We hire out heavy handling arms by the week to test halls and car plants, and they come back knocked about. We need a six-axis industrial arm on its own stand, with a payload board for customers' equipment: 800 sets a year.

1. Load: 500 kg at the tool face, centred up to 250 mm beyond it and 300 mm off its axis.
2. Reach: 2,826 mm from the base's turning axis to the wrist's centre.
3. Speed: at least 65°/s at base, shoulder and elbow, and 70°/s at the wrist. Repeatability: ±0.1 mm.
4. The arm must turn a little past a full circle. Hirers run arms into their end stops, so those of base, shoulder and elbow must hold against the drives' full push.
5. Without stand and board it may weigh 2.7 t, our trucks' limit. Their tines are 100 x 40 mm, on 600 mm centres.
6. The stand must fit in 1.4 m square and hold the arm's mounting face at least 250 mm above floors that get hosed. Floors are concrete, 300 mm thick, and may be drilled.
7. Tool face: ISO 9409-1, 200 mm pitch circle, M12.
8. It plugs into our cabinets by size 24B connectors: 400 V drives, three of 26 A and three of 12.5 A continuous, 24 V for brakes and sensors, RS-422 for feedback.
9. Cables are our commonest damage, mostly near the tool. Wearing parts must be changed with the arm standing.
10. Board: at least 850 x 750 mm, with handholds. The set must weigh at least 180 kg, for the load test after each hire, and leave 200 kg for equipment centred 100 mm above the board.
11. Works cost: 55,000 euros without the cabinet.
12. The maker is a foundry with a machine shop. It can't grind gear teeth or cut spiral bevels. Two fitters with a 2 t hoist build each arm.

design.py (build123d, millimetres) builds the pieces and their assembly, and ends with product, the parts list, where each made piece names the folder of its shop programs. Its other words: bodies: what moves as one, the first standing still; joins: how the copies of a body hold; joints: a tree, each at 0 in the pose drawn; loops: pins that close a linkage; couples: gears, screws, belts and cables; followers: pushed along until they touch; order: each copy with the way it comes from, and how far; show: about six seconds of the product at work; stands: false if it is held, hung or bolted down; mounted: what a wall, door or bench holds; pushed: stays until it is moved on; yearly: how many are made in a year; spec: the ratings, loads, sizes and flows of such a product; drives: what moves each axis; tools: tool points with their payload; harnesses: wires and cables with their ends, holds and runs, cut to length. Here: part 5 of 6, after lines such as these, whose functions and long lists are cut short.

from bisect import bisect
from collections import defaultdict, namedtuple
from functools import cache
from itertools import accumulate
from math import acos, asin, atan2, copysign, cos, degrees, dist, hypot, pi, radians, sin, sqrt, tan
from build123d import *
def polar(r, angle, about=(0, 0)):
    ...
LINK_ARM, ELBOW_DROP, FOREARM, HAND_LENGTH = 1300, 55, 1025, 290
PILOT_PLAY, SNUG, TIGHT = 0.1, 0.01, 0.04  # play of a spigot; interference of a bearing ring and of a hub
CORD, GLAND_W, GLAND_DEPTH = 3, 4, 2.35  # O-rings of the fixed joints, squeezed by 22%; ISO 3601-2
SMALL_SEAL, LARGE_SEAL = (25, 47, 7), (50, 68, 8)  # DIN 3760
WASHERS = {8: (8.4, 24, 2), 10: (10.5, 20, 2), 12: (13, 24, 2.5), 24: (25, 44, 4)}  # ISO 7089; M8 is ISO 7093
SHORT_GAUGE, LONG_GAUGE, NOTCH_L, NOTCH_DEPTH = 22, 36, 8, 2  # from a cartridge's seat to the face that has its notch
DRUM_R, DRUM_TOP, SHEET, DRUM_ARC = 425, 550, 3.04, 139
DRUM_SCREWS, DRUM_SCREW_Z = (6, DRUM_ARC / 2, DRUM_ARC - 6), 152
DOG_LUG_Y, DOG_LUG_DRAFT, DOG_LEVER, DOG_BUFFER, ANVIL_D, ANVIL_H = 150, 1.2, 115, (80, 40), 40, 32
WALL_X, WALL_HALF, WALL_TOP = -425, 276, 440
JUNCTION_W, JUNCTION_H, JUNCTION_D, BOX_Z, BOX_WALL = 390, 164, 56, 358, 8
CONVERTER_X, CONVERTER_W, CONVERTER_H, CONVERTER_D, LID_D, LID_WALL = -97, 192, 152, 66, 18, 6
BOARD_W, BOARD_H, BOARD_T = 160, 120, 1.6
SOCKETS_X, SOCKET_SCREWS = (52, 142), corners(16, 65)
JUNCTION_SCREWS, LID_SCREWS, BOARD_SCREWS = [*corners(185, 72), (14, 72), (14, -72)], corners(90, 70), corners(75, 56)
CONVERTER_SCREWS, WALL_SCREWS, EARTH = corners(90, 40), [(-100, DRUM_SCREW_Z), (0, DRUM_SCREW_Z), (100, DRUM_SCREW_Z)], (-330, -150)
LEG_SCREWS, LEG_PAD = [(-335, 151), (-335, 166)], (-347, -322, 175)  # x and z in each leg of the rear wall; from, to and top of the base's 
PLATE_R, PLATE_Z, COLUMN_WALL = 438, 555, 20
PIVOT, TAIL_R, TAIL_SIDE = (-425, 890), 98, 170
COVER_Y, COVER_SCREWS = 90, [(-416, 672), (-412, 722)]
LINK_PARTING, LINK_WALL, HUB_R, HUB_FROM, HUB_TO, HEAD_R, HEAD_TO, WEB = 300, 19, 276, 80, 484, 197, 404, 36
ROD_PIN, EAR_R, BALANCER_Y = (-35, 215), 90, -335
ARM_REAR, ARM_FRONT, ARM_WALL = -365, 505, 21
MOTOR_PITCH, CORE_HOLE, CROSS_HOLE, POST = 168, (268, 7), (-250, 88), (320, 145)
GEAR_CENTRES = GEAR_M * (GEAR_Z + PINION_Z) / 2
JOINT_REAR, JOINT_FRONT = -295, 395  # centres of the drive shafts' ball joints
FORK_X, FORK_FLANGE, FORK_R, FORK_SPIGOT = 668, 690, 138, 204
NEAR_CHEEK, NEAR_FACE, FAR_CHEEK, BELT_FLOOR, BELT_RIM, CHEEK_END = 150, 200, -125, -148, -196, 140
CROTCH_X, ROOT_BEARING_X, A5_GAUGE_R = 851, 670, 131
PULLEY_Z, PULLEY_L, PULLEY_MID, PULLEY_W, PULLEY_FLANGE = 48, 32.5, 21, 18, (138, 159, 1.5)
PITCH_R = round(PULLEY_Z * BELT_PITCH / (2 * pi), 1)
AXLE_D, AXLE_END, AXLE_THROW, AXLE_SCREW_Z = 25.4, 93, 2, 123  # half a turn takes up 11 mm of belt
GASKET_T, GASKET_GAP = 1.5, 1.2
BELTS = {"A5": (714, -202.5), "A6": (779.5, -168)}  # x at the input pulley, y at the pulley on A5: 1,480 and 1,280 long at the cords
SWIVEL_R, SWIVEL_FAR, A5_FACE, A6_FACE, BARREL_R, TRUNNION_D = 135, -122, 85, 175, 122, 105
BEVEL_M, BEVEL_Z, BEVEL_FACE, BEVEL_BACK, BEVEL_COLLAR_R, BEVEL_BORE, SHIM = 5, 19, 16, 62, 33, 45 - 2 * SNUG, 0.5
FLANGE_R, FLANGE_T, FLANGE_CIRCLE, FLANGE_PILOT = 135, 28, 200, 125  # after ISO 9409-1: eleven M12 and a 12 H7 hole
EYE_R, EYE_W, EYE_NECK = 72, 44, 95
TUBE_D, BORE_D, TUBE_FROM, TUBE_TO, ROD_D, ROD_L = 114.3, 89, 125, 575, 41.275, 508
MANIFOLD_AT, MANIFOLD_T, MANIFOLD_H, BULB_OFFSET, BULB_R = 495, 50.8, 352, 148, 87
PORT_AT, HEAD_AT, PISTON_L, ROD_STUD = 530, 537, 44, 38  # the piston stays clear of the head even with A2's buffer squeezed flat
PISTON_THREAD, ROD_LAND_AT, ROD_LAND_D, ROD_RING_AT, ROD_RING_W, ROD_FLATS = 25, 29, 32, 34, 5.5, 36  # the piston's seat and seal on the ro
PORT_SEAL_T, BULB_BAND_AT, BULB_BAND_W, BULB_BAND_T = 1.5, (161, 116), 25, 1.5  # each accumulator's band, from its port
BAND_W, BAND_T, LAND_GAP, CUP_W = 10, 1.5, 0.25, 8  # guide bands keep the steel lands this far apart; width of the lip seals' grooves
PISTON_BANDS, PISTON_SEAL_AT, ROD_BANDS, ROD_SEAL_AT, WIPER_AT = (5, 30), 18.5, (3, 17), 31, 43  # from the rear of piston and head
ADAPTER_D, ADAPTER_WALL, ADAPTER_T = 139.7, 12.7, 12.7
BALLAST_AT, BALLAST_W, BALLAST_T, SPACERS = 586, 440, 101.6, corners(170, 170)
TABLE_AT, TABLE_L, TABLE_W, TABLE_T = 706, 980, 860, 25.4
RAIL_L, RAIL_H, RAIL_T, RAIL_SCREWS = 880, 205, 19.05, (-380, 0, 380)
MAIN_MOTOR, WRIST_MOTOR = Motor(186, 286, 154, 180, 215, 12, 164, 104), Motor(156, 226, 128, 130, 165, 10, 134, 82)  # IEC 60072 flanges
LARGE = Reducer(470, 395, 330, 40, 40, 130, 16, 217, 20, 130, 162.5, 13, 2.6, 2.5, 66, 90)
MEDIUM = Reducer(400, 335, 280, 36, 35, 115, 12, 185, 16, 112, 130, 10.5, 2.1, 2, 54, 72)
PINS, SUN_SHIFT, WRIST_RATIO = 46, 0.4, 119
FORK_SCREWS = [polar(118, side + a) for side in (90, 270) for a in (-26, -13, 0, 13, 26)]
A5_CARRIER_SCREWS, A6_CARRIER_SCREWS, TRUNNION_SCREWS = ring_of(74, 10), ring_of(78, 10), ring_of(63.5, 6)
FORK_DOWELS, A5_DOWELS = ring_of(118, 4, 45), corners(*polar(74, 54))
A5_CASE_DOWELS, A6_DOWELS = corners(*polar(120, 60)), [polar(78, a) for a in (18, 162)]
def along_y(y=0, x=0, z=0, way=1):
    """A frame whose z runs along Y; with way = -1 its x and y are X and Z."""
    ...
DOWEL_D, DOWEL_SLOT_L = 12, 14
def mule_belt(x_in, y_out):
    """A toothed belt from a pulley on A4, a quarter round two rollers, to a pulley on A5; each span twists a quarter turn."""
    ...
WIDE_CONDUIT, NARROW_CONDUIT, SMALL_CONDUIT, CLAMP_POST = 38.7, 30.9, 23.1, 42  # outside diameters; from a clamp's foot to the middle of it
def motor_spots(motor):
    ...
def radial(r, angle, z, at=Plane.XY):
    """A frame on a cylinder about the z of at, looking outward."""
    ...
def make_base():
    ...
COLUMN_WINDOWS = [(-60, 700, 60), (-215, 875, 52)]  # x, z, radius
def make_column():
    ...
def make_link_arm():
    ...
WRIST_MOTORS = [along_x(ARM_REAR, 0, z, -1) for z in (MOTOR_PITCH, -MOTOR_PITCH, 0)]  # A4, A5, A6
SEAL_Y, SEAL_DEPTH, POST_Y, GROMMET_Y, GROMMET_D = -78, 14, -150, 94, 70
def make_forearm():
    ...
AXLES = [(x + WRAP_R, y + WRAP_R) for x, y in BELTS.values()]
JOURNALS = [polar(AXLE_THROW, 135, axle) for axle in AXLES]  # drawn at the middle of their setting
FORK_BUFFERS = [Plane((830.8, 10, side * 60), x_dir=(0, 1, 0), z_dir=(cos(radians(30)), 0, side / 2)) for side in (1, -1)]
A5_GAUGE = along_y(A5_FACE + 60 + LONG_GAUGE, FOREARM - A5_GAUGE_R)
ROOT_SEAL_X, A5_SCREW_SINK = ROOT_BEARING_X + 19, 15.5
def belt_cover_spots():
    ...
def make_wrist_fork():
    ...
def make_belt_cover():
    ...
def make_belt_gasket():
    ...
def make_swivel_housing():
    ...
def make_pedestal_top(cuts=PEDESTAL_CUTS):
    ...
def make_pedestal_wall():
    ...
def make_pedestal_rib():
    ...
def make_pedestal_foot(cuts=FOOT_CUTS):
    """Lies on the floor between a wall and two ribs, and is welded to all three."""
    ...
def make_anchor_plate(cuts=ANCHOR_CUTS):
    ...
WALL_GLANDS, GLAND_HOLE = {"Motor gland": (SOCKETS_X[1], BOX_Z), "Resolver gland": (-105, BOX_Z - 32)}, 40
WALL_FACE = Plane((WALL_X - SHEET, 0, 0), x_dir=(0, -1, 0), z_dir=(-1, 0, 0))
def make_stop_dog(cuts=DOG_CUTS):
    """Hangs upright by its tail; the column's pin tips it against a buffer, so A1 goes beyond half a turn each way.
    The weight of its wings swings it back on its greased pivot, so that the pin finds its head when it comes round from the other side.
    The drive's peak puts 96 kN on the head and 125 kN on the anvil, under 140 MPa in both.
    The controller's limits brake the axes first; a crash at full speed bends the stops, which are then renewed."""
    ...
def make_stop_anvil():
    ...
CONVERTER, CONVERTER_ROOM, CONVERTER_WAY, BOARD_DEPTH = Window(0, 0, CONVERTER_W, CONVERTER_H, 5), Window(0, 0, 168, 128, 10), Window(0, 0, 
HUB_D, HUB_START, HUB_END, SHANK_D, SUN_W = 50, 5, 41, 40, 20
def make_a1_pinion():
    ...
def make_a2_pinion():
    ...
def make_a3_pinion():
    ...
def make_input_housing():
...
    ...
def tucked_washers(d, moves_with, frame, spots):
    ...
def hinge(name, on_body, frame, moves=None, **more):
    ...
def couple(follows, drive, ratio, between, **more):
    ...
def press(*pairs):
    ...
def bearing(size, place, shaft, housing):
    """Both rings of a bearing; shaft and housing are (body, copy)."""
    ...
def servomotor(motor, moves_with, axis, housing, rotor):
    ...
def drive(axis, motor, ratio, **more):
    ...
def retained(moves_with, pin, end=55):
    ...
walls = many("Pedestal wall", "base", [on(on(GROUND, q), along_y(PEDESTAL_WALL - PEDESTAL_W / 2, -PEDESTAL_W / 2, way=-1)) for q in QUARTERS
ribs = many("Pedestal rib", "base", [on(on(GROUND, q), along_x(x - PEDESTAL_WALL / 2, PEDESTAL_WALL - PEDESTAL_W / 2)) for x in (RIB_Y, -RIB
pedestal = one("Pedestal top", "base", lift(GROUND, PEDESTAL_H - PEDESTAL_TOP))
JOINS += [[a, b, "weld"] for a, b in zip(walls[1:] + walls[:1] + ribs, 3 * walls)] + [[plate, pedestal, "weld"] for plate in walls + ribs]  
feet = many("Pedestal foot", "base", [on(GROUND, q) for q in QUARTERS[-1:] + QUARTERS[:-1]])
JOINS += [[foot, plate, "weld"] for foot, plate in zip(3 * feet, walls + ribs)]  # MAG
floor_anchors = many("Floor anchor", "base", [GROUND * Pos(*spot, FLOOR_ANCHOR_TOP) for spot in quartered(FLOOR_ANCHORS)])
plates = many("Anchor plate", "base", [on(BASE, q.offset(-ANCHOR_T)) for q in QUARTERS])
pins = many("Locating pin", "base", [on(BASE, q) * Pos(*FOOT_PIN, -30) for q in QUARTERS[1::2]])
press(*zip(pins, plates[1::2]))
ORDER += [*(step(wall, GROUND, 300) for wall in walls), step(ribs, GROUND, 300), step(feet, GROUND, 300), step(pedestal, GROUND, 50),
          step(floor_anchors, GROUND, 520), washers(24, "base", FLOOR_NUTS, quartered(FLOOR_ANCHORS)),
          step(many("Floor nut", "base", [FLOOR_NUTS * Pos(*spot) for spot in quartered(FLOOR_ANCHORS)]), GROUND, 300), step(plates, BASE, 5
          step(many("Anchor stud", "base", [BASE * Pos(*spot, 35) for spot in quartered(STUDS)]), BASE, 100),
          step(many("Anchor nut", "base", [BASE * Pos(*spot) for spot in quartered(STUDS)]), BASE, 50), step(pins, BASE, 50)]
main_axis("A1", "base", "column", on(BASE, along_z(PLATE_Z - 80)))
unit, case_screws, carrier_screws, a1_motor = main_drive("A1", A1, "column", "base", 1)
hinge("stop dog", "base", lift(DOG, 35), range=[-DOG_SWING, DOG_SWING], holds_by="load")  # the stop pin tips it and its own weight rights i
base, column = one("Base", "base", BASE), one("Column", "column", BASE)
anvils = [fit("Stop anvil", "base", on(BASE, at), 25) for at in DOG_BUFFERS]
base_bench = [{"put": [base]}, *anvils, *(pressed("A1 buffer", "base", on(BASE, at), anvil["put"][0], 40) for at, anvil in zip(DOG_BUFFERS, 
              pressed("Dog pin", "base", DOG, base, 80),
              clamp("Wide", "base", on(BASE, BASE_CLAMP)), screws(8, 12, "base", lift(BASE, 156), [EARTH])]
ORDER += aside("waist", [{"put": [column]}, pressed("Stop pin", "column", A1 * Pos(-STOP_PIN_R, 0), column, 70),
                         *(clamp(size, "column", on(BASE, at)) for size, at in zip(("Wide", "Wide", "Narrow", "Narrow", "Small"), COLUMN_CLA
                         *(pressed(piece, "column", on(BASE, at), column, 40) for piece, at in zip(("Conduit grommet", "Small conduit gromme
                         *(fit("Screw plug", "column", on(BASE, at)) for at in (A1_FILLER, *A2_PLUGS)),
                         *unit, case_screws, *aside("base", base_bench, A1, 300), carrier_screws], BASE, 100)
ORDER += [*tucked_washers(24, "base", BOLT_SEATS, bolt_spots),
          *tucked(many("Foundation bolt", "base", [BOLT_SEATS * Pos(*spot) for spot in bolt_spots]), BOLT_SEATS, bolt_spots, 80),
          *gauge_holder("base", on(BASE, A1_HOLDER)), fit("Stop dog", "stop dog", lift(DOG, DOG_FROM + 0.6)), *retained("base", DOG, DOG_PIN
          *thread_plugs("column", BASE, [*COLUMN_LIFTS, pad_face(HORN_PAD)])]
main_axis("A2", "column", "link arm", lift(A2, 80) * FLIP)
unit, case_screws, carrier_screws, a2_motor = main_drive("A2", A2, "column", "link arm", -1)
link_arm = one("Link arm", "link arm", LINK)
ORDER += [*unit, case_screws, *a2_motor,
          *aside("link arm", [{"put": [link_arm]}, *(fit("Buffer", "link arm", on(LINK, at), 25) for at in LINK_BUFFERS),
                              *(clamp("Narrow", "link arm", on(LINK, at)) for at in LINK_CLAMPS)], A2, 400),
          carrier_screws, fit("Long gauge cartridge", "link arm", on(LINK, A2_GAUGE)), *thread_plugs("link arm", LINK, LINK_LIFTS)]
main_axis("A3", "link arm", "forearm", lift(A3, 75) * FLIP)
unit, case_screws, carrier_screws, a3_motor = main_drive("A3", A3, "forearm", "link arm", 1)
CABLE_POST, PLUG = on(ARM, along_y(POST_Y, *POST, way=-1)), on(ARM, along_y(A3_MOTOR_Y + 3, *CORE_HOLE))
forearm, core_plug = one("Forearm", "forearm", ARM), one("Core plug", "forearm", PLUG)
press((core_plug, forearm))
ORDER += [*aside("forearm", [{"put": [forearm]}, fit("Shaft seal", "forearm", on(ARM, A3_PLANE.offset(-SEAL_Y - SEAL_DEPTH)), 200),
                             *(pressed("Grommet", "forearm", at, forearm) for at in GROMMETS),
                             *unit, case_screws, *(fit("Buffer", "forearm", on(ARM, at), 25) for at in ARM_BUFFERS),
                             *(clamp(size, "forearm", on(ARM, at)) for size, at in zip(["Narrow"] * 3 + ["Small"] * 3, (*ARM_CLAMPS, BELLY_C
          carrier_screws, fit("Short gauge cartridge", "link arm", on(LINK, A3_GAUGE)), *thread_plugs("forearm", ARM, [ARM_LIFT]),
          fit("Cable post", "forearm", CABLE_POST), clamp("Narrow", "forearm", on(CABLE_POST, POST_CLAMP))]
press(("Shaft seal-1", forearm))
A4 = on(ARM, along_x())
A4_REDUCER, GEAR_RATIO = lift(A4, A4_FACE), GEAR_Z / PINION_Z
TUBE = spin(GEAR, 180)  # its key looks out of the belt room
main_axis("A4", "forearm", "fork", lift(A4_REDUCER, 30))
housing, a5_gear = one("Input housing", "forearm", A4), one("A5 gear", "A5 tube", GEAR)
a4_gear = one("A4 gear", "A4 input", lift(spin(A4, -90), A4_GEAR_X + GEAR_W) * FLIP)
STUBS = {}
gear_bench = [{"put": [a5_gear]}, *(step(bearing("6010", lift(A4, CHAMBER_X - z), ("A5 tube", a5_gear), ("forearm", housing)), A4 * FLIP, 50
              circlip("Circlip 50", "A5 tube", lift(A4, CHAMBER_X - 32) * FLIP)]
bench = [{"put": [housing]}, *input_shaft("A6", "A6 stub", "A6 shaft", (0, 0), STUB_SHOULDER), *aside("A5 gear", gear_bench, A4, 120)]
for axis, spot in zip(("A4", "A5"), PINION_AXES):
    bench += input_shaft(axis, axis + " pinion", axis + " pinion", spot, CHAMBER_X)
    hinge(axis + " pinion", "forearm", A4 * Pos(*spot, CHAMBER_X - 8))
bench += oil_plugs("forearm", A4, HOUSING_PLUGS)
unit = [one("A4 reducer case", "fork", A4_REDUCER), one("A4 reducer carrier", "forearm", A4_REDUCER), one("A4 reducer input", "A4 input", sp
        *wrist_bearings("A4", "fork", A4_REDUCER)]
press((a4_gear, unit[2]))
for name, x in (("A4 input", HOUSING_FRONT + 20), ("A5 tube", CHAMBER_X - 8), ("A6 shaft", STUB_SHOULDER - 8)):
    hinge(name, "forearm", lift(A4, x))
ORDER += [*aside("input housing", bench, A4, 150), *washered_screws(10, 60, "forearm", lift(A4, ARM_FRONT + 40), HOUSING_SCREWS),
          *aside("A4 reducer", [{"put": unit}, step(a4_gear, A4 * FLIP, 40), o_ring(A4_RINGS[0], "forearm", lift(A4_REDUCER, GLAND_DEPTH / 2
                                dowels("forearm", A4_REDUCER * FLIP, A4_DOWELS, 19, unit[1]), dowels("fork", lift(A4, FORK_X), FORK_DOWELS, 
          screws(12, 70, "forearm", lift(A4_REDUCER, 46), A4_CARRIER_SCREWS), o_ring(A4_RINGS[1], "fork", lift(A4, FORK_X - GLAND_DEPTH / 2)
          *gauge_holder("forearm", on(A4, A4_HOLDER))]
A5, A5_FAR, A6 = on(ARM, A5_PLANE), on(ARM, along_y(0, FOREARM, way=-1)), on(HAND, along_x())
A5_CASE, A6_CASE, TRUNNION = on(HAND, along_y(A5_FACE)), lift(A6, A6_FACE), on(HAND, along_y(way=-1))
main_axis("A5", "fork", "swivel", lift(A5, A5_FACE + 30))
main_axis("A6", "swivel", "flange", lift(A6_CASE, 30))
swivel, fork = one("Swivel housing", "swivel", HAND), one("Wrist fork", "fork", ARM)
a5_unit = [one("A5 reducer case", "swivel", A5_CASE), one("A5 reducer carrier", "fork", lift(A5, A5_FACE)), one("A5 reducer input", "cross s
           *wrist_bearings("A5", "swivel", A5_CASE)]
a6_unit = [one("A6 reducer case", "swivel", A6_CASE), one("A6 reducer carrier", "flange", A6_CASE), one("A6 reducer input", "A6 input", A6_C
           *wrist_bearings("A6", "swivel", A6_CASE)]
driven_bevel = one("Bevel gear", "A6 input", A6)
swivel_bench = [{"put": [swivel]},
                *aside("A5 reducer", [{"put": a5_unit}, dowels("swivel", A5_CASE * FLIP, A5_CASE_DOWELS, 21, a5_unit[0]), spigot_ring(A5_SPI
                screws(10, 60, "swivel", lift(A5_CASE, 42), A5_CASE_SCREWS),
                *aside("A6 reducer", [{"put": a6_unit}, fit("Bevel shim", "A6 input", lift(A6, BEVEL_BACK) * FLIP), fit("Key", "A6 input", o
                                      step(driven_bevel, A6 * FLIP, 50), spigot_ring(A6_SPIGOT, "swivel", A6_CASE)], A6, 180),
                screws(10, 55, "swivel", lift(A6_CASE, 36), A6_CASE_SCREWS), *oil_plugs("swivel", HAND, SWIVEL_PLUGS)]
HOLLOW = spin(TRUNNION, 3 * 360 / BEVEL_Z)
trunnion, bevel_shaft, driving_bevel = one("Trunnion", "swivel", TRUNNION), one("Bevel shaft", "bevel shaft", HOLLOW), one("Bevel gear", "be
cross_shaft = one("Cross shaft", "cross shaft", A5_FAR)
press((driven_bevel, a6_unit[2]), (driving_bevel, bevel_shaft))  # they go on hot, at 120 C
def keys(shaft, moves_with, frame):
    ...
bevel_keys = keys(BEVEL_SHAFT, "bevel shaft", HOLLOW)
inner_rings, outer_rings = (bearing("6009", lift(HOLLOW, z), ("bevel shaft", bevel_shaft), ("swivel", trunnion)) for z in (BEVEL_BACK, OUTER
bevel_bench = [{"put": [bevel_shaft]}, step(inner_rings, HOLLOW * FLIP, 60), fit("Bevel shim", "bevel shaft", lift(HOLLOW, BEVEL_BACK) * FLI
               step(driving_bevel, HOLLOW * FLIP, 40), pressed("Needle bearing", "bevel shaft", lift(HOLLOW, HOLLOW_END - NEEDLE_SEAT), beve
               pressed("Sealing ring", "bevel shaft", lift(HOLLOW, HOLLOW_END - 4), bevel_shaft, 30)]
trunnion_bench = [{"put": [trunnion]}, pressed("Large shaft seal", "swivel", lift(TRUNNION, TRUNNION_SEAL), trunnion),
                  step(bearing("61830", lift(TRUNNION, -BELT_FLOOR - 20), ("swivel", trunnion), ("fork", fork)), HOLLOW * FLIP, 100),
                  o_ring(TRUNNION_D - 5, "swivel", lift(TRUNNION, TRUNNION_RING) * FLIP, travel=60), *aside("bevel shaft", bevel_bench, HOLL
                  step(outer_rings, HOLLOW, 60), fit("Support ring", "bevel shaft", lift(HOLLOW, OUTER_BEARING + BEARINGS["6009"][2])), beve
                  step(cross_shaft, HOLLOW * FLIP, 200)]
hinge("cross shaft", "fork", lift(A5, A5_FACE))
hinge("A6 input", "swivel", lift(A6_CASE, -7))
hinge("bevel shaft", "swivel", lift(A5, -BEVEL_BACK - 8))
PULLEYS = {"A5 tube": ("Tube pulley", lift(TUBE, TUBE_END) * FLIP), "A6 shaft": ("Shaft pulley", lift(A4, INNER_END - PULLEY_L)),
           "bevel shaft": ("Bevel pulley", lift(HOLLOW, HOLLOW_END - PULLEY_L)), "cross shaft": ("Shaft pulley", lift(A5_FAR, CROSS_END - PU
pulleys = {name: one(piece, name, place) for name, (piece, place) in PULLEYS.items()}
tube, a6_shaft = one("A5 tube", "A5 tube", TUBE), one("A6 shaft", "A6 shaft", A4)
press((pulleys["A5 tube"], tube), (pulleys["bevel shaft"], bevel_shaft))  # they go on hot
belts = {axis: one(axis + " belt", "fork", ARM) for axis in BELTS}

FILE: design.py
def flanged(name, *path, more=()):
    """A pulley gets its two flanges, pressed on and rolled in, and any bearing on the bench, and then goes onto its shaft."""
    place = PULLEYS[name][1]
    seats = (lift(place, PULLEY_TEETH_FROM) * FLIP, lift(place, PULLEY_TEETH_FROM + PULLEY_W))
    rims = [pressed("Pulley flange", name, seat, pulleys[name]) for seat in seats]
    JOINS.extend([pulleys[name], rim["put"][0], "stake"] for rim in rims)
    return [{"group": name + " pulley", "steps": [{"put": [pulleys[name]]}, *rims, *more]},
            {"put": [f"@{name} pulley"], "path": list(path)}]


# The fork's bearing locates the A5 tube, and the one in the tube's pulley the A6 shaft; their splines float in the input housing. The A5 reducer locates the cross shaft.
tube_bench = [{"put": [tube]}, pressed("Tube sealing ring", "A5 tube", lift(A4, TUBE_END - NOSE_SEAL[2]), tube, 30),
              step(bearing("6010", lift(A4, ROOT_BEARING_X), ("A5 tube", tube), ("fork", fork)), A4, 90), circlip("Circlip 50", "A5 tube", lift(A4, ROOT_BEARING_X + 16))]
nose_bearing = [step(bearing("6205", lift(A4, NOSE_BEARING_X), ("A6 shaft", a6_shaft), ("A5 tube", pulleys["A5 tube"])), A4, 40),
                circlip("Bore circlip 52", "A5 tube", lift(A4, INNER_END - PULLEY_L))]
SIDEWAYS = way(HOLLOW, 0, 0, 290)
bench = [{"put": [fork]}, *(fit("Wrist buffer", "fork", on(ARM, at), 30) for at in FORK_BUFFERS),
         pressed("Large shaft seal", "fork", lift(A4, ROOT_SEAL_X + LARGE_SEAL[2]) * FLIP, fork), *aside("A5 tube", tube_bench, A4 * FLIP, 100),
         circlip("Bore circlip 80", "fork", lift(A4, ROOT_BEARING_X) * FLIP, 150), *keys(A5_TUBE, "A5 tube", TUBE),
         *flanged("A5 tube", way(A4, 0, 0, PULLEY_L + 2), SIDEWAYS, more=nose_bearing), *flanged("A6 shaft", way(A4, 0, 0, 7), SIDEWAYS), step(a6_shaft, A4 * FLIP, 300),
         *washered_screws(8, 20, "A6 shaft", lift(A4, INNER_END + WASHERS[8][2])), pressed("Sealing cap", "fork", lift(A4, CROTCH_X - 8), fork),
         *aside("swivel", swivel_bench, A4, 350), *aside("trunnion", trunnion_bench, HOLLOW, 330), screws(8, 35, "swivel", lift(TRUNNION, TRUNNION_END - 9), TRUNNION_SCREWS),
         dowels("fork", lift(A5, NEAR_CHEEK), A5_DOWELS, 18, a5_unit[1]), *washered_screws(12, 50, "fork", lift(A5, NEAR_FACE - 23), A5_CARRIER_SCREWS),
         screws(8, 20, "cross shaft", lift(A5, A5_FACE + 27), [(0, 0)]), fit("A5 cover", "fork", lift(A5, NEAR_FACE - 10)),
         fit("A5 cap", "fork", lift(A5, NEAR_FACE - 10), 100), fit("Long gauge cartridge", "fork", on(ARM, A5_GAUGE)),  # the cap goes in with thread sealant
         *flanged("bevel shaft", SIDEWAYS), *flanged("cross shaft", SIDEWAYS), *washered_screws(8, 20, "cross shaft", lift(A5_FAR, CROSS_END + WASHERS[8][2]))]
for axis, (x, y), (u, v) in reversed(list(zip(BELTS, AXLES, JOURNALS))):
    axle = one("Roller axle", "fork", spin(ARM * Pos(x, y), degrees(atan2(v - y, u - x))))
    axle_bench = [{"put": [axle]}]
    for level, end in (("upper", ARM * Pos(x, y)), ("lower", ARM * Pos(x, y) * FLIP)):
        name, place = f"{axis} {level} roller", lift(end, PITCH_R)
        roller = one("Belt roller", name, place)
        hinge(name, "fork", place)
        axle_bench += [*aside(name, [{"put": [roller]}, *(step(bearing("6004", lift(place, z), ("fork", axle), (name, roller)), place, 30) for z in (-12, 0))], place, 50),
                       circlip("Circlip 20", "fork", lift(place, 12))]
    bench += [*aside(axis + " rollers", axle_bench, HOLLOW, 120), pressed("Axle pin", "fork", ARM * Pos(u, v, 17 - AXLE_END) * FLIP, fork),
              *washered_screws(10, 45, "fork", ARM * Pos(u, v, AXLE_SCREW_Z + WASHERS[10][2]))]
BELT_COVER = on(ARM, along_y(BELT_RIM - GASKET_GAP, way=-1))
FLANGE, FORK_SEATS = lift(A6, HAND_LENGTH), lift(A4, FORK_FLANGE + WASHERS[12][2])
# The fork plugs in, its pulleys turned until both splines enter. All four pulleys overhang, so the endless belts go on, and are changed, with only the cover off
# and the axles turned slack: A5's and then A6's through the 21 mm before the A6 shaft's end screw and back over the input pulleys, A6's and then A5's over the
# output pulleys, and last over the rollers.
ORDER += [*aside("wrist", bench, A4, 300), *tucked_washers(12, "fork", FORK_SEATS, FORK_SCREWS), *tucked_screws(12, 45, "fork", FORK_SEATS, FORK_SCREWS),
          {"put": list(belts.values()), "in_place": "threaded"}, fit("Belt gasket", "fork", lift(BELT_COVER, -GASKET_GAP)),
          fit("Belt cover", "fork", BELT_COVER), screws(6, 20, "fork", lift(BELT_COVER, 8), belt_cover_spots()),
          dowels("flange", lift(FLANGE, -FLANGE_T), A6_DOWELS, 18, a6_unit[1]), fit("Tool flange", "flange", FLANGE),
          screws(12, 35, "flange", lift(FLANGE, -13), A6_CARRIER_SCREWS), *gauge_holder("swivel", on(A6_CASE, A6_HOLDER))]
# A4 also turns A5 and A6, and A5 turns A6, by about a hundredth, which the controller takes out; these terms are left off
couple("cross shaft", "A5", WRIST_RATIO + 1, [a5_unit[2], a5_unit[0]], unit=True)
couple("A5 tube", "cross shaft", 1, [pulleys["A5 tube"], pulleys["cross shaft"]], belt=belts["A5"])
couple("A5 pinion", "A5 tube", -GEAR_RATIO, [STUBS["A5"][1], a5_gear])
couple("A6 input", "A6", -WRIST_RATIO, [a6_unit[2], a6_unit[1]], unit=True)
couple("bevel shaft", "A6 input", 1, [driving_bevel, driven_bevel])
couple("A6 shaft", "bevel shaft", 1, [pulleys["A6 shaft"], pulleys["bevel shaft"]], belt=belts["A6"])

# the wrist's drive shafts and motors. Each shaft goes in whole through its motor's hole, and a hand in the core hole leads it onto the wrist's spline.
# The motor's spline then slides into the rear hub; a spring in each joint keeps the hubs home.
WRIST_DRIVES = {"A4": (180, (WRIST_RATIO + 1) * GEAR_RATIO, {}), "A5": (90, (WRIST_RATIO + 1) * GEAR_RATIO, {"with": "A4"}), "A6": (180, WRIST_RATIO, {"with": "A5"})}
for at, (axis, (sockets, ratio, more)) in zip(WRIST_MOTORS, WRIST_DRIVES.items()):
    stub_body, _, front_hub, z = STUBS[axis]
    drop, face, name = at.origin.Z - z, on(ARM, at), axis + " drive shaft"
    slant = on(ARM, Plane(((JOINT_REAR + JOINT_FRONT) / 2, 0, z + drop / 2), x_dir=(0, 1, 0), z_dir=(sqrt(SHAFT_SPAN ** 2 - drop ** 2), 0, -drop)))
    shaft, rear_hub = one("Drive shaft", name, slant), one("Joint hub", axis + " rotor", lift(face, ARM_REAR - JOINT_REAR))
    motor = servomotor(WRIST_MOTOR, "forearm", axis, spin(face, sockets), face)
    unit = [shaft, front_hub, rear_hub]
    for x, level, side, hub_body in ((JOINT_FRONT, z, 1, stub_body), (JOINT_REAR, at.origin.Z, -1, axis + " rotor")):
        cup = on(ARM, Plane((x, 0, level), x_dir=(0, 0, copysign(1, side * drop)), z_dir=(side, 0, 0)))
        bearer = "forearm" if drop else hub_body
        unit += [one("Bent joint boot" if drop else "Joint boot", bearer, cup), one("Large boot band", bearer, lift(cup, min(HUB_CUFF)[1])),
                 one("Small boot band", bearer, lift(slant if side > 0 else slant * FLIP, SHAFT_SPAN / 2 + min(SHAFT_CUFF)[1]))]
    hinge(name, "forearm", lift(slant, SHAFT_SPAN / 2))
    hinge(axis + " rotor", "forearm", lift(face, 16) * FLIP)
    couple(name, stub_body, 1, [shaft, front_hub])
    couple(axis + " rotor", name, 1, [rear_hub, shaft])
    drive(axis, motor, ratio, **more)
    ORDER += [{"put": unit, "path": [way(A4, 0, 0, -200), way(slant, 0, 0, -900)]}, step(motor, face, 120),
              screws(10, 35, "forearm", lift(face, 18), motor_spots(WRIST_MOTOR))]
ORDER += [step(core_plug, PLUG, 30), *a3_motor]

# counterbalance. Nitrogen at 100 bar, oil filled to 110 bar with the link arm upright; with it level, 135 bar pull 66 kN and carry 14 kN m of A2's 23.9.
# With 500 kg 350 mm beyond the flange, A2's drive is left with 10.1 kN m at the most and A3's with 9.7; both are rated 10.45.
REAR_PIN, FRONT_PIN = on(BASE, along_y(-LINK_PARTING, *PIVOT, way=-1)), on(LINK, along_y(-LINK_PARTING, *ROD_PIN, way=-1))
REAR_EYE, FRONT_EYE = (lift(pin, -BALANCER_Y - LINK_PARTING) for pin in (REAR_PIN, FRONT_PIN))
PULL = FRONT_EYE.position - REAR_EYE.position
CYLINDER = Plane(REAR_EYE.position, x_dir=Vector(way(REAR_PIN)).cross(PULL), z_dir=PULL).location
ROD_AT = PULL.length - EYE_NECK - (ROD_L - ROD_STUD)
ROD, MANIFOLD = lift(CYLINDER, ROD_AT), lift(CYLINDER, MANIFOLD_AT)
barrel, manifold = one("Cylinder tube", "cylinder", CYLINDER), one("Manifold", "cylinder", MANIFOLD)
JOINS.append([barrel, manifold, "weld"])  # TIG, all round on both sides
eyes = [one("Balancer eye", name, Plane(eye.position, x_dir=PULL * side, z_dir=way(eye)).location) for name, eye, side in (("cylinder", REAR_EYE, 1), ("rod", FRONT_EYE, -1))]
balancer_pins = [one("Balancer pin", "column", REAR_PIN), one("Balancer pin", "link arm", FRONT_PIN)]
press(*zip(balancer_pins, (column, link_arm)))  # they go in chilled
GLAND = lift(CYLINDER, HEAD_AT)


def bands(piece, moves_with, frame, starts):
    """Guide tape is cut to length and wound into its grooves."""
    return {"put": many(piece, moves_with, [lift(frame, z + 0.1) for z in starts]), "in_place": "wound"}


def set_screw(moves_with, mouth, wall):
    """Its tip bears on the M30 thread, so far down."""
    return fit("Set screw", moves_with, lift(mouth, 16 - wall), 40)


BULBS = [MANIFOLD * Pos(x, 0) * FLIP for x in (BULB_OFFSET, -BULB_OFFSET)]
bulbs = many("Accumulator", "cylinder", BULBS)
bulb_clamps = many("Accumulator clamp", "cylinder", [lift(MANIFOLD, -BULB_BAND_AT[1] - BULB_BAND_W), lift(MANIFOLD, -BULB_BAND_AT[0]) * Rot(0, 180, 0)])
JOINS += [[band, held_piece, "clamp"] for band, bulb in zip(bulb_clamps, bulbs) for held_piece in (barrel, bulb)]

# Piston and front eye are tightened to 500 N m against the rod's flats, which keeps their shoulders shut with 83 kN; thread locker and a set screw lock each.
# The rear eye is turned until its bore stands square to the manifold, and the lock nut holds it so.
bench = [{"put": [barrel]}, step(manifold, CYLINDER, 100), step(one("Cylinder base", "cylinder", CYLINDER), CYLINDER * FLIP, 50),
         step(many("Breather", "cylinder", [CYLINDER * Pos(*spot, BASE_AT) * FLIP for spot in BREATHERS]), CYLINDER * FLIP, 20),
         *aside("piston", [{"put": [one("Piston rod", "rod", ROD)]},
                           *aside("piston and its rings", [{"put": [one("Piston", "rod", ROD)]}, fit("Rod back-up ring", "rod", lift(ROD, ROD_RING_AT), 20),
                                                           o_ring(ROD_LAND_D, "rod", lift(ROD, ROD_RING_AT + 3.3), travel=20)], ROD * FLIP, 60),
                           set_screw("rod", on(ROD, PISTON_SET_SCREW), BORE_D / 2 - BAND_T - 15),
                           step(one("Piston seal", "rod", lift(ROD, PISTON_SEAL_AT)), ROD * FLIP, 40), bands("Piston band", "rod", ROD, PISTON_BANDS)], CYLINDER, 400),
         *aside("cylinder head", [{"put": [one("Cylinder head", "cylinder", CYLINDER)]}, fit("Back-up ring", "cylinder", lift(GLAND, 10) * FLIP),
                                  o_ring(82, "cylinder", lift(GLAND, 6) * FLIP, 4), step(one("Rod seal", "cylinder", lift(GLAND, ROD_SEAL_AT + CUP_W) * FLIP), CYLINDER, 40),
                                  fit("Wiper", "cylinder", lift(GLAND, WIPER_AT)), bands("Rod band", "cylinder", GLAND, ROD_BANDS)], CYLINDER, 260),
         *(fit("Bonded seal M20", "cylinder", lift(port, -PORT_SEAL_T)) for port in BULBS), step(bulbs, CYLINDER * FLIP, 30), *(step(band, CYLINDER * FLIP, 330) for band in bulb_clamps),
         step(one("Lock nut", "cylinder", lift(CYLINDER, EYE_NECK)), CYLINDER * FLIP, 60), step(eyes[0], CYLINDER * FLIP, 60), step(eyes[1], CYLINDER, 60),
         *(fit("Grease nipple", name, on(eye, EYE_NIPPLE), 10) for name, eye in zip(("cylinder", "rod"), PLACES["Balancer eye"])),
         *(set_screw(name, on(eye, EYE_SET_SCREW), EYE_NECK_W / 2 - 15) for name, eye in zip(("cylinder", "rod"), PLACES["Balancer eye"])),
         *(fit("Bonded seal M12", "cylinder", on(MANIFOLD, at.offset(-PORT_SEAL_T))) for at in SERVICE_PORTS),
         *(fit("Taper plug", "cylinder", on(MANIFOLD, at)) for at in GALLERY_ENDS),
         *(fit(piece, "cylinder", on(MANIFOLD, at)) for piece, at in zip(("Pressure gauge", "Filling valve"), SERVICE_PORTS)),
         step(bearing("NNF5010", lift(REAR_PIN, 15), ("column", balancer_pins[0]), ("cylinder", eyes[0])), REAR_PIN, 60),
         step(bearing("NNF5010", lift(FRONT_PIN, 15), ("link arm", balancer_pins[1]), ("rod", eyes[1])), REAR_PIN, 60)]
ORDER += [step(balancer_pins, REAR_PIN, 80), *aside("counterbalance", bench, REAR_PIN, 300), *retained("column", REAR_PIN), *retained("link arm", FRONT_PIN)]
press(("Piston seal-1", "Piston-1"), ("O-ring 82x4-1", "Cylinder head-1"))  # both are stretched on
press(("O-ring 32x3-1", "Piston-1"))  # it springs out into its groove
hinge("cylinder", "column", REAR_EYE)
JOINTS.append({"name": "rod", "type": "slide", "on": "cylinder", "moves": "rod", "at": point(GLAND, 0, 0, 18), "axis": way(CYLINDER),
               "range": [round(TUBE_FROM + 22 - ROD_AT, 2), round(HEAD_AT - PISTON_L - ROD_AT, 2)]})

# connection boxes and covers. The rear wall is the boxes' back; gaskets close their joints, and two glands the cables' ways.
BOX = on(BASE, WALL_FACE) * Pos(0, BOX_Z, GASKET_GAP)
CONVERTER_BOX = BOX * Pos(CONVERTER_X, 0, JUNCTION_D + GASKET_GAP)
LID = lift(CONVERTER_BOX, CONVERTER_D + GASKET_GAP)
BOARD = lift(CONVERTER_BOX, CONVERTER_D - BOARD_DEPTH + BOARD_T) * FLIP
rear_wall, box_top, strip = one("Rear wall", "base", BASE), one("Box top", "base", lift(BASE, WALL_TOP)), one("Drum strip", "base", BASE)
JOINS += [[rear_wall, box_top, "weld"], [box_top, strip, "weld"]]  # MAG; stitched, not welded all along
ORDER += aside("rear wall", [{"put": [rear_wall]}, step(box_top, BASE, 120), step(strip, BASE, 120),
                             *(pressed(gland, "base", on(BASE, WALL_FACE) * Pos(*spot), rear_wall) for gland, spot in WALL_GLANDS.items()),
                             fit("Junction gasket", "base", lift(BOX, -GASKET_GAP)), fit("Junction box", "base", BOX),
                             screws(5, 55, "base", lift(BOX, JUNCTION_D - 11), JUNCTION_SCREWS),
                             step(many("Nut M5", "base", [BOX * Pos(*spot, -SHEET - GASKET_GAP) * FLIP for spot in JUNCTION_SCREWS]), BOX * FLIP, 150)], BOX, 200)
ORDER.append(step(many("Button screw", "base", [on(BASE, WALL_FACE) * Pos(*spot) for spot in WALL_SCREWS]), BOX, 30))
for side in (1, -1):
    ORDER.append(step(many("Button screw", "base", [on(BASE, along_y(side * (WALL_HALF + SHEET), x, z, side)) for x, z in LEG_SCREWS]), BASE, 30, (0, side, 0)))
SOCKETS = [BOX * Pos(x, 0, JUNCTION_D) for x in SOCKETS_X]  # data, motors
ORDER += [fit("Converter gasket", "base", lift(CONVERTER_BOX, -GASKET_GAP)), fit("Converter box", "base", CONVERTER_BOX),
          screws(4, 30, "base", lift(CONVERTER_BOX, CONVERTER_D - 44), CONVERTER_SCREWS)]
for socket in SOCKETS:
    ORDER += [fit("Panel socket", "base", socket), screws(4, 12, "base", lift(socket, 4), SOCKET_SCREWS), fit("Plug hood", "base", socket)]
ORDER += [step(one("Converter board", "base", BOARD), BOX, 60), screws(3, 8, "base", BOARD * FLIP, BOARD_SCREWS),  # it is plugged while held off its seat
          fit("Converter gasket", "base", lift(LID, -GASKET_GAP)), fit("Converter lid", "base", LID), screws(4, 20, "base", lift(LID, LID_D - 6), LID_SCREWS)]
for start in (0, -DRUM_ARC):
    half = spin(BASE, start)
    ORDER += [step(one("Drum guard", "base", half), half, 400, (*polar(1, DRUM_ARC / 2), 0)),
              *(fit("Button screw", "base", on(half, radial(DRUM_R, angle, DRUM_SCREW_Z)), 30) for angle in DRUM_SCREWS)]
ORDER += [step(one("Slot cover", "column", BASE), BASE, 150, (-1, 0, 0)),
          step(many("Button screw", "column", [on(BASE, along_y(COVER_Y + SHEET, x, z)) for x, z in COVER_SCREWS]), BASE, 30, (0, 1, 0))]

BALLAST, TABLE = lift(A6, BALLAST_AT), lift(A6, TABLE_AT)
flanges = many("Adapter flange", "flange", [FLANGE, lift(BALLAST, -ADAPTER_T)])
adapter_tube, tool_pin = one("Adapter tube", "flange", lift(FLANGE, ADAPTER_T)), one("Tool pin", "flange", FLANGE * Pos(*FLANGE_HOLES[0], -13))
JOINS += [[adapter_tube, flange, "weld"] for flange in flanges]  # MAG
press((tool_pin, "Tool flange-1"))
ORDER += [step(tool_pin, A6, 30), *aside("adapter", [{"put": flanges[:1]}, step(adapter_tube, A6, 30), step(flanges[1], A6, 30)], A6, 40),
          *tucked_screws(12, 30, "flange", lift(FLANGE, ADAPTER_T), FLANGE_HOLES[1:])]
bench = [{"put": [one("Ballast block", "flange", BALLAST)]}, step(many("Board spacer", "flange", [BALLAST * Pos(*spot, BALLAST_T) for spot in SPACERS]), A6, 40),
         fit("Payload board", "flange", TABLE), screws(16, 70, "flange", lift(TABLE, TABLE_T), SPACERS)]
ORDER += [*aside("payload", bench, A6, 200), *tucked_screws(12, 30, "flange", lift(BALLAST, -ADAPTER_T) * FLIP, BALLAST_SCREWS)]
for angle in (0, 180):
    rail = on(spin(TABLE, angle), along_y(TABLE_W / 2, 0, TABLE_T))
    ORDER += [fit("Hand rail", "flange", rail), screws(10, 40, "flange", lift(rail, RAIL_T), RAIL_CUTS[0].spots)]

# ---------------------------------------------------------------- cable set
# The cabinet holds the fuses, the six drives, the brake outputs and the stop circuit, which cuts the drives and drops the brakes.
# Motor socket: 3 x 400 V from each drive, 23.5 A at stall to A1-A3 (6 mm2) and 11 A to A4-A6 (2.5 mm2); 24 V, 1.2 A to each brake;
# earth to each motor and to the base, and through the socket's frame to the boxes.
# Data socket: 24 V, 0.3 A to the converter board, which makes 12 V, 5 V and 3.3 V; RS-422 each way.
# J1-J6 of the board: four twisted pairs in one screen to each motor's resolver and temperature sensor.
# Each screen ends on the last pin, at the board's ground plane, which its four screws bond to the earthed box.
DATA_NETS = ("+24V", "GND", "TX_P", "TX_N", "RX_P", "RX_N", "GND")
CORE_COLOURS = ("white", "brown", "green", "yellow", "grey", "pink", "blue", "red")


def resolver_nets(axis):
    return [f"EXC{axis}_P", f"EXC{axis}_N", f"SIN{axis}_P", f"SIN{axis}_N", f"COS{axis}_P", f"COS{axis}_N", f"TEMP{axis}", "GND", "GND"]


def cores(nets, amps):
    """Pair by pair, then the screen's drain wire."""
    colours = [*CORE_COLOURS[:len(nets) - 1], "screen"]
    return [[net, str(pin), str(pin), colour, amps if pin < 3 else 0.03] for pin, (net, colour) in enumerate(zip(nets, colours), 1)]


def place_of(copy):
    piece, number = copy.rsplit("-", 1)
    return PLACES[piece][int(number) - 1]


def held(size, number):
    copy = f"{size} conduit clamp-{number}"
    return {"by": copy, "at": point(place_of(copy), 0, 0, CLAMP_POST), "along": way(place_of(copy), 1, 0, 0)}


def grommet(copy):
    return {"by": copy, "at": point(place_of(copy), 0, 0, 8), "along": way(place_of(copy))}


def breakout(frame, at, along):
    return {"at": point(frame, *at), "along": way(frame, *Vector(along).normalized())}


def insert(number, contacts, amps):
    """Its crimped contacts are pushed in after the wires have been threaded."""
    socket = SOCKETS[number - 1]
    return {"on": "Junction box-1", "drawn": f"Panel socket-{number}", "by": f"heavy-duty {contacts}", "amps": amps, "at": point(socket, 0, 0, -12), "out": way(socket, 0, 0, -1),
            "fitted_in_place": True}


ends = {"motors": insert(2, 42, 40), "earth": {"on": "Screw M8x12-1", "by": "ring M8", "at": point(BASE, *EARTH, 156), "out": way(BASE, -0.42, 0.91, 0), "row": [0, 0, 1]}}
wires, cables = [["PE", "motors.37", "earth.1", "6 mm2 flex green-yellow"]], []
for axis, motor in enumerate((d["by"][0] for d in DRIVES), 1):
    kind, size, amps, shell = (MAIN_MOTOR, "6 mm2 flex PTFE 600 V", 23.5, "M40") if axis <= 3 else (WRIST_MOTOR, "2.5 mm2 flex PTFE 600 V", 11, "M23")
    for name, plug, at in zip(("power", "resolver"), (shell + " 6", "M23 12"), motor_sockets(kind)):
        mouth = on(place_of(motor), at)
        ends[f"{name}{axis}"] = {"on": motor, "by": plug, "at": point(mouth), "out": way(mouth)}
    ends[f"board{axis}"] = {"board": "Converter board-1", "ref": f"J{axis}", "keyed": "numbered sleeves and stepped lengths"}
    leads = [(f"U{axis}", size + " black", amps), (f"V{axis}", size + " brown", amps), (f"W{axis}", size + " grey", amps), ("PE", size + " green-yellow", 0),
             (f"BRAKE{axis}", "0.5 mm2 flex PTFE 600 V red", 1.2), (f"BRAKE{axis}_0V", "0.5 mm2 flex PTFE 600 V blue", 1.2)]
    wires += [[net, f"motors.{6 * axis - 6 + pin}", f"power{axis}.{pin}", wire, load] for pin, (net, wire, load) in enumerate(leads, 1)]
    cables.append({"kind": "4x2x0.14 screened twisted-pair robot cable", "d": 5.6, "from": f"board{axis}", "to": f"resolver{axis}", "cores": cores(resolver_nets(axis), 0.05)})

holds = {
    "floor": held("Wide", 1), "under plate": held("Wide", 2), "on plate": held("Wide", 3),
    **{name: held("Narrow", k) for k, name in enumerate(("foot", "flank", "hub", "waist", "head", "lug", "belly", "tail", "post"), 1)},
    **{name: held("Small", k) for k, name in enumerate(("well floor", "A4", "A6", "A5"), 1)},
    "window": grommet("Conduit grommet-1"), "A2": grommet("Small conduit grommet-1"), "far wall": grommet("Grommet-1"), "near wall": grommet("Grommet-2"),
    **{gland.lower(): {"by": gland + "-1", "at": point(PLACES[gland][0], 0, 0, -4), "along": way(BASE, 1, 0, 0)} for gland in WALL_GLANDS},
    "box": breakout(BASE, (-330, 185, 204), (0.64, 0.77, -0.15)),
    "slot": breakout(BASE, (-295, -222, 628), (0.7, -0.7, 0.2)), "well": breakout(BASE, (-222, -70, 865), (-0.2, 1, 0)),
    "A1": breakout(BASE, (-245, -10, 895), (-0.2, 0.5, 1)),
    "elbow": breakout(ARM, (-205, -168, -90), (-0.8, 0, 0.6)), "A3": breakout(ARM, (-266, 205, 72), (-0.15, 1, -0.2)),
}
runs = [
    *([f"board{axis}", length, "resolver gland"] for axis, length in enumerate((165, 155, 150, 150, 155, 165), 1)), {"via": ["resolver gland", 195, "box"], "cover": "braid"},
    ["motors", 51, "motor gland"], {"via": ["motor gland", 410, point(BASE, -375, -90, 330), point(BASE, -372, 60, 245), "box"], "cover": "braid"},
    ["motor gland", 310, point(BASE, -385, -130, 300), point(BASE, -368, -70, 190), "earth"],
    {"via": ["box", 71, "floor", 2010, *(point(BASE, *polar(368, a), z) for a, z in ((115, 190), (85, 185), (55, 185), (25, 215), (5, 350), (25, 490), (55, 515), (85, 515), (120, 513))),
             "under plate", 468, point(BASE, -362, 20, 520), point(BASE, -357, -89, 572), "slot"], "cover": "conduit 29"},
    {"via": ["slot", 134, "flank", 195, point(BASE, -224, -243, 850), "window", 105, "well"], "cover": "conduit 23"},
    {"via": ["well", 77, "A1"], "cover": "sleeve"},
    {"via": ["well", 164, "well floor", 495, point(BASE, -90, 122, 880), point(BASE, -10, 124, 975), point(BASE, 90, 125, 1010), "A2"], "cover": "conduit 17"},
    {"via": ["slot", 92, "on plate", 445, point(BASE, -20, -262, 625), "foot", 860, point(BASE, 335, -490, 720), point(BASE, 440, -540, 950), "hub", 429, "waist", 445, "head",
             730, point(LINK, 1330, -600, -20), "post", 313, point(ARM, 300, -235, 118), "lug", 282, point(ARM, 290, -160, -92), "belly",
             345, point(ARM, -10, -168, -185), "tail", 52, "elbow"], "cover": "conduit 23"},
    {"via": ["elbow", 245, point(ARM, -250, -178, 30), "far wall", 206, "near wall", 110, "A3"], "cover": "sleeve"},
    {"via": ["elbow", 264, point(ARM, -282, -160, 20), "A4"], "cover": "conduit 17"},
    {"via": ["elbow", 340, point(ARM, -275, -165, -110), point(ARM, -255, -130, -245), "A5"], "cover": "conduit 17"},
    {"via": ["elbow", 140, "A6"], "cover": "conduit 17"},
    *({"via": [f"A{axis}", length, f"power{axis}"], "cover": "sleeve"} for axis, length in enumerate((69, 60, 105, 125, 160, 125), 1)),
    *([f"A{axis}", length, f"resolver{axis}"] for axis, length in enumerate((77, 105, 110, 140, 145, 135), 1)),
]
HARNESSES = [
    {"name": "Cable set", "after": "Panel socket-2", "ends": ends, "holds": holds, "runs": runs, "wires": wires, "cables": cables},
    {"name": "Data link", "after": "Panel socket-1", "ends": {"data": insert(1, 10, 10), "board": {"board": "Converter board-1", "ref": "J7"}},
     "runs": [["board", 220, point(BASE, -436, -8, 340), "data"]],
     "cables": [{"kind": "6x0.25 screened twisted-pair cable", "d": 5.6, "from": "board", "to": "data", "cores": cores(DATA_NETS, 0.3)}]},
]


def placed(piece, shape):
    return [place * shape for place in PLACES[piece]]


if __name__ == "__main__":
    assembly = Compound(children=[
        *placed("Pedestal wall", make_pedestal_wall()),  # Pedestal wall
        *placed("Pedestal rib", make_pedestal_rib()),  # Pedestal rib
        *placed("Pedestal top", make_pedestal_top()),  # Pedestal top
        *placed("Pedestal foot", make_pedestal_foot()),  # Pedestal foot
        *placed("Floor anchor", make_floor_anchor()),  # Floor anchor
        *placed("Floor nut", make_nut(24, 36, 21.5)),  # Floor nut
        *placed("Anchor plate", make_anchor_plate()),  # Anchor plate
        *placed("Locating pin", make_dowel(20, 70)),  # Locating pin
        *placed("Anchor stud", make_stud(16, 90)),  # Anchor stud
        *placed("Anchor nut", make_nut(16, 24, 14.8)),  # Anchor nut
        *placed("Large reducer case", make_reducer_case(LARGE)),  # Large reducer case
        *placed("Large reducer carrier", make_reducer_carrier(LARGE)),  # Large reducer carrier
        *placed("Large reducer bearing", make_ring(*main_bearing(LARGE))),  # Large reducer bearing
        *placed("Large reducer seal", make_ring(LARGE.carrier - PILOT_PLAY, main_bearing(LARGE)[1], 10)),  # Large reducer seal
        *placed("A1 reducer crank", make_reducer_crank("A1")),  # A1 reducer crank
        *placed("Large reducer inner disc", make_cycloid_disc(LARGE, 1)),  # Large reducer inner disc
        *placed("Large reducer outer disc", make_cycloid_disc(LARGE, -1)),  # Large reducer outer disc
        *placed("Main motor", make_motor_housing(MAIN_MOTOR)),  # Main motor
        *placed("Main motor rotor", make_motor_rotor(MAIN_MOTOR)),  # Main motor rotor
        *placed("Main motor stator", make_motor_stator(MAIN_MOTOR)),  # Main motor stator
        *placed("Main motor brake", make_motor_brake(MAIN_MOTOR)),  # Main motor brake
        *placed("Main motor resolver", make_ring(21, 60, 24)),  # Main motor resolver
        *placed("Main motor bearing", make_ring(35.05, 72, 17)),  # Main motor bearing
        *placed("A1 pinion", make_a1_pinion()),  # A1 pinion
        *placed("Cross pin", make_dowel(8, 45)),  # Cross pin
        *placed("Base", make_base()),  # Base
        *placed("Dog pin", make_dog_pin()),  # Dog pin
        *placed("Stop anvil", make_stop_anvil()),  # Stop anvil
        *placed("Buffer", make_buffer(48, 30)),  # Buffer
        *placed("A1 buffer", make_ring(ANVIL_D - 0.6, *DOG_BUFFER)),  # A1 buffer
        *placed("Wide conduit clamp", make_conduit_clamp(WIDE_CONDUIT)),  # Wide conduit clamp
        *placed("Washer M8", make_ring(*WASHERS[8])),  # Washer M8
        *placed("Washer M10", make_ring(*WASHERS[10])),  # Washer M10
        *placed("Washer M12", make_ring(*WASHERS[12])),  # Washer M12
        *placed("Washer M24", make_ring(*WASHERS[24])),  # Washer M24
        *placed("Foundation bolt", make_foundation_bolt()),  # Foundation bolt
        *placed("Column", make_column()),  # Column
        *placed("Stop pin", make_stop_pin()),  # Stop pin
        *placed("Narrow conduit clamp", make_conduit_clamp(NARROW_CONDUIT)),  # Narrow conduit clamp
        *placed("Small conduit clamp", make_conduit_clamp(SMALL_CONDUIT)),  # Small conduit clamp
        *placed("Short gauge cartridge", make_gauge_cartridge(SHORT_GAUGE)),  # Short gauge cartridge
        *placed("Long gauge cartridge", make_gauge_cartridge(LONG_GAUGE)),  # Long gauge cartridge
        *placed("Gauge holder", make_gauge_holder()),  # Gauge holder
        *placed("Screw plug", make_screw_plug()),  # Screw plug
        *placed("Thread plug", make_thread_plug()),  # Thread plug
        *placed("Vent plug", make_vent_plug()),  # Vent plug
        *placed("Stop dog", make_stop_dog()),  # Stop dog
        *placed("Pin retainer", make_pin_retainer()),  # Pin retainer
        *placed("A2 reducer crank", make_reducer_crank("A2")),  # A2 reducer crank
        *placed("A2 pinion", make_a2_pinion()),  # A2 pinion

        *placed("Link arm", make_link_arm()),  # Link arm
        *placed("Elbow reducer case", make_reducer_case(MEDIUM)),  # Elbow reducer case
        *placed("Elbow reducer carrier", make_reducer_carrier(MEDIUM)),  # Elbow reducer carrier
        *placed("Elbow reducer bearing", make_ring(*main_bearing(MEDIUM))),  # Elbow reducer bearing
        *placed("Elbow reducer seal", make_ring(MEDIUM.carrier - PILOT_PLAY, main_bearing(MEDIUM)[1], 10)),  # Elbow reducer seal
        *placed("A3 reducer crank", make_reducer_crank("A3")),  # A3 reducer crank
        *placed("Elbow reducer inner disc", make_cycloid_disc(MEDIUM, 1)),  # Elbow reducer inner disc
        *placed("Elbow reducer outer disc", make_cycloid_disc(MEDIUM, -1)),  # Elbow reducer outer disc
        *placed("A3 pinion", make_a3_pinion()),  # A3 pinion
        *placed("Forearm", make_forearm()),  # Forearm
        *placed("Core plug", make_core_plug()),  # Core plug
        *placed("Shaft seal", make_ring(SHANK_D, 62, 8)),  # Shaft seal
        *placed("Small shaft seal", make_shaft_seal(*SMALL_SEAL)),  # Small shaft seal
        *placed("Large shaft seal", make_shaft_seal(*LARGE_SEAL)),  # Large shaft seal
        *placed("Sealing cap", make_ring(0, 47.2, 7)),  # Sealing cap
        *placed("Grommet", make_ring(12, GROMMET_D + 0.5, 16)),  # Grommet
        *placed("Conduit grommet", make_ring(NARROW_CONDUIT, 2 * COLUMN_WINDOWS[1][2] + 1.5, COLUMN_WALL)),  # Conduit grommet
        *placed("Small conduit grommet", make_ring(SMALL_CONDUIT, GROMMET_D + 0.5, 16)),  # Small conduit grommet
        *placed("Cable post", make_cable_post()),  # Cable post
        *placed("Input housing", make_input_housing()),  # Input housing
        *placed("A5 tube", make_a5_tube()),  # A5 tube
        *placed("A6 shaft", make_a6_shaft()),  # A6 shaft
        *placed("A6 stub", make_a6_stub()),  # A6 stub
        *placed("A5 gear", make_a5_gear()),  # A5 gear
        *placed("A4 gear", make_a4_gear()),  # A4 gear
        *placed("Bearing 6205 inner", make_bearing_ring("6205", True)),  # Bearing 6205 inner
        *placed("Bearing 6205 outer", make_bearing_ring("6205", False)),  # Bearing 6205 outer
        *placed("Bearing 6009 inner", make_bearing_ring("6009", True)),  # Bearing 6009 inner
        *placed("Bearing 6009 outer", make_bearing_ring("6009", False)),  # Bearing 6009 outer
        *placed("Bearing 6010 inner", make_bearing_ring("6010", True, balls=True)),  # Bearing 6010 inner
        *placed("Bearing 6010 outer", make_bearing_ring("6010", False, balls=True)),  # Bearing 6010 outer
        *placed("A4 pinion", make_a4_pinion()),  # A4 pinion
        *placed("Circlip 20", make_circlip("Circlip 20")),  # Circlip 20
        *placed("Circlip 25", make_circlip("Circlip 25")),  # Circlip 25
        *placed("Circlip 50", make_circlip("Circlip 50")),  # Circlip 50
        *placed("Bore circlip 52", make_circlip("Bore circlip 52")),  # Bore circlip 52
        *placed("Bore circlip 80", make_circlip("Bore circlip 80")),  # Bore circlip 80
        *placed("A5 pinion", make_a5_pinion()),  # A5 pinion
        *placed("A4 reducer case", make_a4_case()),  # A4 reducer case
        *placed("A4 reducer carrier", make_a4_carrier()),  # A4 reducer carrier
        *placed("A4 reducer input", make_a4_input()),  # A4 reducer input
        *placed("A4 reducer bearing", make_ring(*WRIST_BEARINGS["A4"][:3])),  # A4 reducer bearing
        *placed("Pull dowel", make_dowel(DOWEL_D, 40)),  # Pull dowel
        *placed("Swivel housing", make_swivel_housing()),  # Swivel housing
        *placed("Wrist fork", make_wrist_fork()),  # Wrist fork
        *placed("A5 reducer case", make_a5_case()),  # A5 reducer case
        *placed("A5 reducer carrier", make_a5_carrier()),  # A5 reducer carrier
        *placed("A5 reducer input", make_a5_input()),  # A5 reducer input
        *placed("A5 reducer bearing", make_ring(*WRIST_BEARINGS["A5"][:3])),  # A5 reducer bearing
        *placed("A6 reducer case", make_a6_case()),  # A6 reducer case
        *placed("A6 reducer carrier", make_a6_carrier()),  # A6 reducer carrier
        *placed("A6 reducer input", make_a6_input()),  # A6 reducer input
        *placed("A6 reducer bearing", make_ring(*WRIST_BEARINGS["A6"][:3])),  # A6 reducer bearing
        *placed("Bevel gear", make_bevel_gear()),  # Bevel gear
        *placed("Bevel shim", make_ring(45.1, 54, SHIM)),  # Bevel shim
        *placed("Support ring", make_ring(45.1, 55, 3)),  # Support ring
        *placed("Trunnion", make_trunnion()),  # Trunnion
        *placed("Bevel shaft", make_bevel_shaft()),  # Bevel shaft
        *placed("Cross shaft", make_cross_shaft()),  # Cross shaft
        *placed("Key", make_key()),  # Key
        *placed("Needle bearing", make_ring(25.04, 33, 16)),  # Needle bearing
        *placed("Sealing ring", make_ring(24.2, 33.3, 4)),  # Sealing ring
        *placed("Tube sealing ring", make_shaft_seal(*NOSE_SEAL)),  # Tube sealing ring
        *placed("Tube pulley", make_tube_pulley()),  # Tube pulley
        *placed("Bevel pulley", make_bevel_pulley()),  # Bevel pulley
        *placed("Shaft pulley", make_shaft_pulley()),  # Shaft pulley
        *placed("Pulley flange", make_ring(*PULLEY_FLANGE)),  # Pulley flange
        *placed("A5 belt", mule_belt(*BELTS["A5"])),  # A5 belt
        *placed("A6 belt", mule_belt(*BELTS["A6"])),  # A6 belt
        *placed("Wrist buffer", make_buffer(42, 12)),  # Wrist buffer
        *placed("Bearing 61830 inner", make_bearing_ring("61830", True)),  # Bearing 61830 inner
        *placed("Bearing 61830 outer", make_bearing_ring("61830", False)),  # Bearing 61830 outer
        *placed("A5 cover", make_a5_cover()),  # A5 cover
        *placed("A5 cap", make_a5_cap()),  # A5 cap
        *placed("Roller axle", make_roller_axle()),  # Roller axle
        *placed("Axle pin", make_dowel(10, 40)),  # Axle pin
        *placed("Belt roller", make_belt_roller()),  # Belt roller
        *placed("Bearing 6004 inner", make_bearing_ring("6004", True)),  # Bearing 6004 inner
        *placed("Bearing 6004 outer", make_bearing_ring("6004", False)),  # Bearing 6004 outer
        *placed("Belt gasket", make_belt_gasket()),  # Belt gasket
        *placed("Belt cover", make_belt_cover()),  # Belt cover
        *placed("Tool flange", make_tool_flange()),  # Tool flange
        *placed("Drive shaft", make_drive_shaft()),  # Drive shaft
        *placed("Joint hub", make_joint_hub()),  # Joint hub
        *placed("Joint boot", make_joint_boot(0)),  # Joint boot
        *placed("Bent joint boot", make_joint_boot(MOTOR_PITCH - GEAR_CENTRES)),  # Bent joint boot
        *placed("Large boot band", make_boot_band(HUB_CUFF)),  # Large boot band
        *placed("Small boot band", make_boot_band(SHAFT_CUFF)),  # Small boot band
        *placed("Wrist motor", make_motor_housing(WRIST_MOTOR)),  # Wrist motor
        *placed("Wrist motor rotor", make_motor_rotor(WRIST_MOTOR)),  # Wrist motor rotor
        *placed("Wrist motor stator", make_motor_stator(WRIST_MOTOR)),  # Wrist motor stator
        *placed("Wrist motor brake", make_motor_brake(WRIST_MOTOR)),  # Wrist motor brake
        *placed("Wrist motor resolver", make_ring(21, 60, 24)),  # Wrist motor resolver
        *placed("Wrist motor bearing", make_ring(35.05, 72, 17)),  # Wrist motor bearing
        *placed("Cylinder tube", make_cylinder_tube()),  # Cylinder tube
        *placed("Manifold", make_manifold()),  # Manifold
        *placed("Balancer eye", make_balancer_eye()),  # Balancer eye
        *placed("Balancer pin", make_balancer_pin()),  # Balancer pin
        *placed("Cylinder base", make_cylinder_base()),  # Cylinder base
        *placed("Piston rod", make_piston_rod()),  # Piston rod
        *placed("Piston", make_piston()),  # Piston
        *placed("Cylinder head", make_cylinder_head()),  # Cylinder head
        *placed("Piston band", make_ring(BORE_D - 2 * BAND_T, BORE_D - 0.06, BAND_W - 0.2)),  # Piston band
        *placed("Rod band", make_ring(ROD_D + 0.1, ROD_D + 2 * BAND_T, BAND_W - 0.2)),  # Rod band
        *placed("Piston seal", make_cup_seal(PISTON_SEAL_R, BORE_D / 2, CUP_W - 0.4)),  # Piston seal
        *placed("Rod seal", make_cup_seal(ROD_D / 2, ROD_SEAL_R, CUP_W - 0.4)),  # Rod seal
        *placed("Wiper", make_cup_seal(ROD_D / 2, WIPER_R, 4.8)),  # Wiper
        *placed("Back-up ring", make_ring(2 * RING_ROOT, BORE_D, 1.5)),  # Back-up ring
        *placed("Rod back-up ring", make_ring(ROD_LAND_D, ROD_LAND_D + 2 * GLAND_DEPTH, 1.5)),  # Rod back-up ring
        *placed("Breather", make_breather()),  # Breather
        *placed("Lock nut", make_nut(30, 46, 15)),  # Lock nut
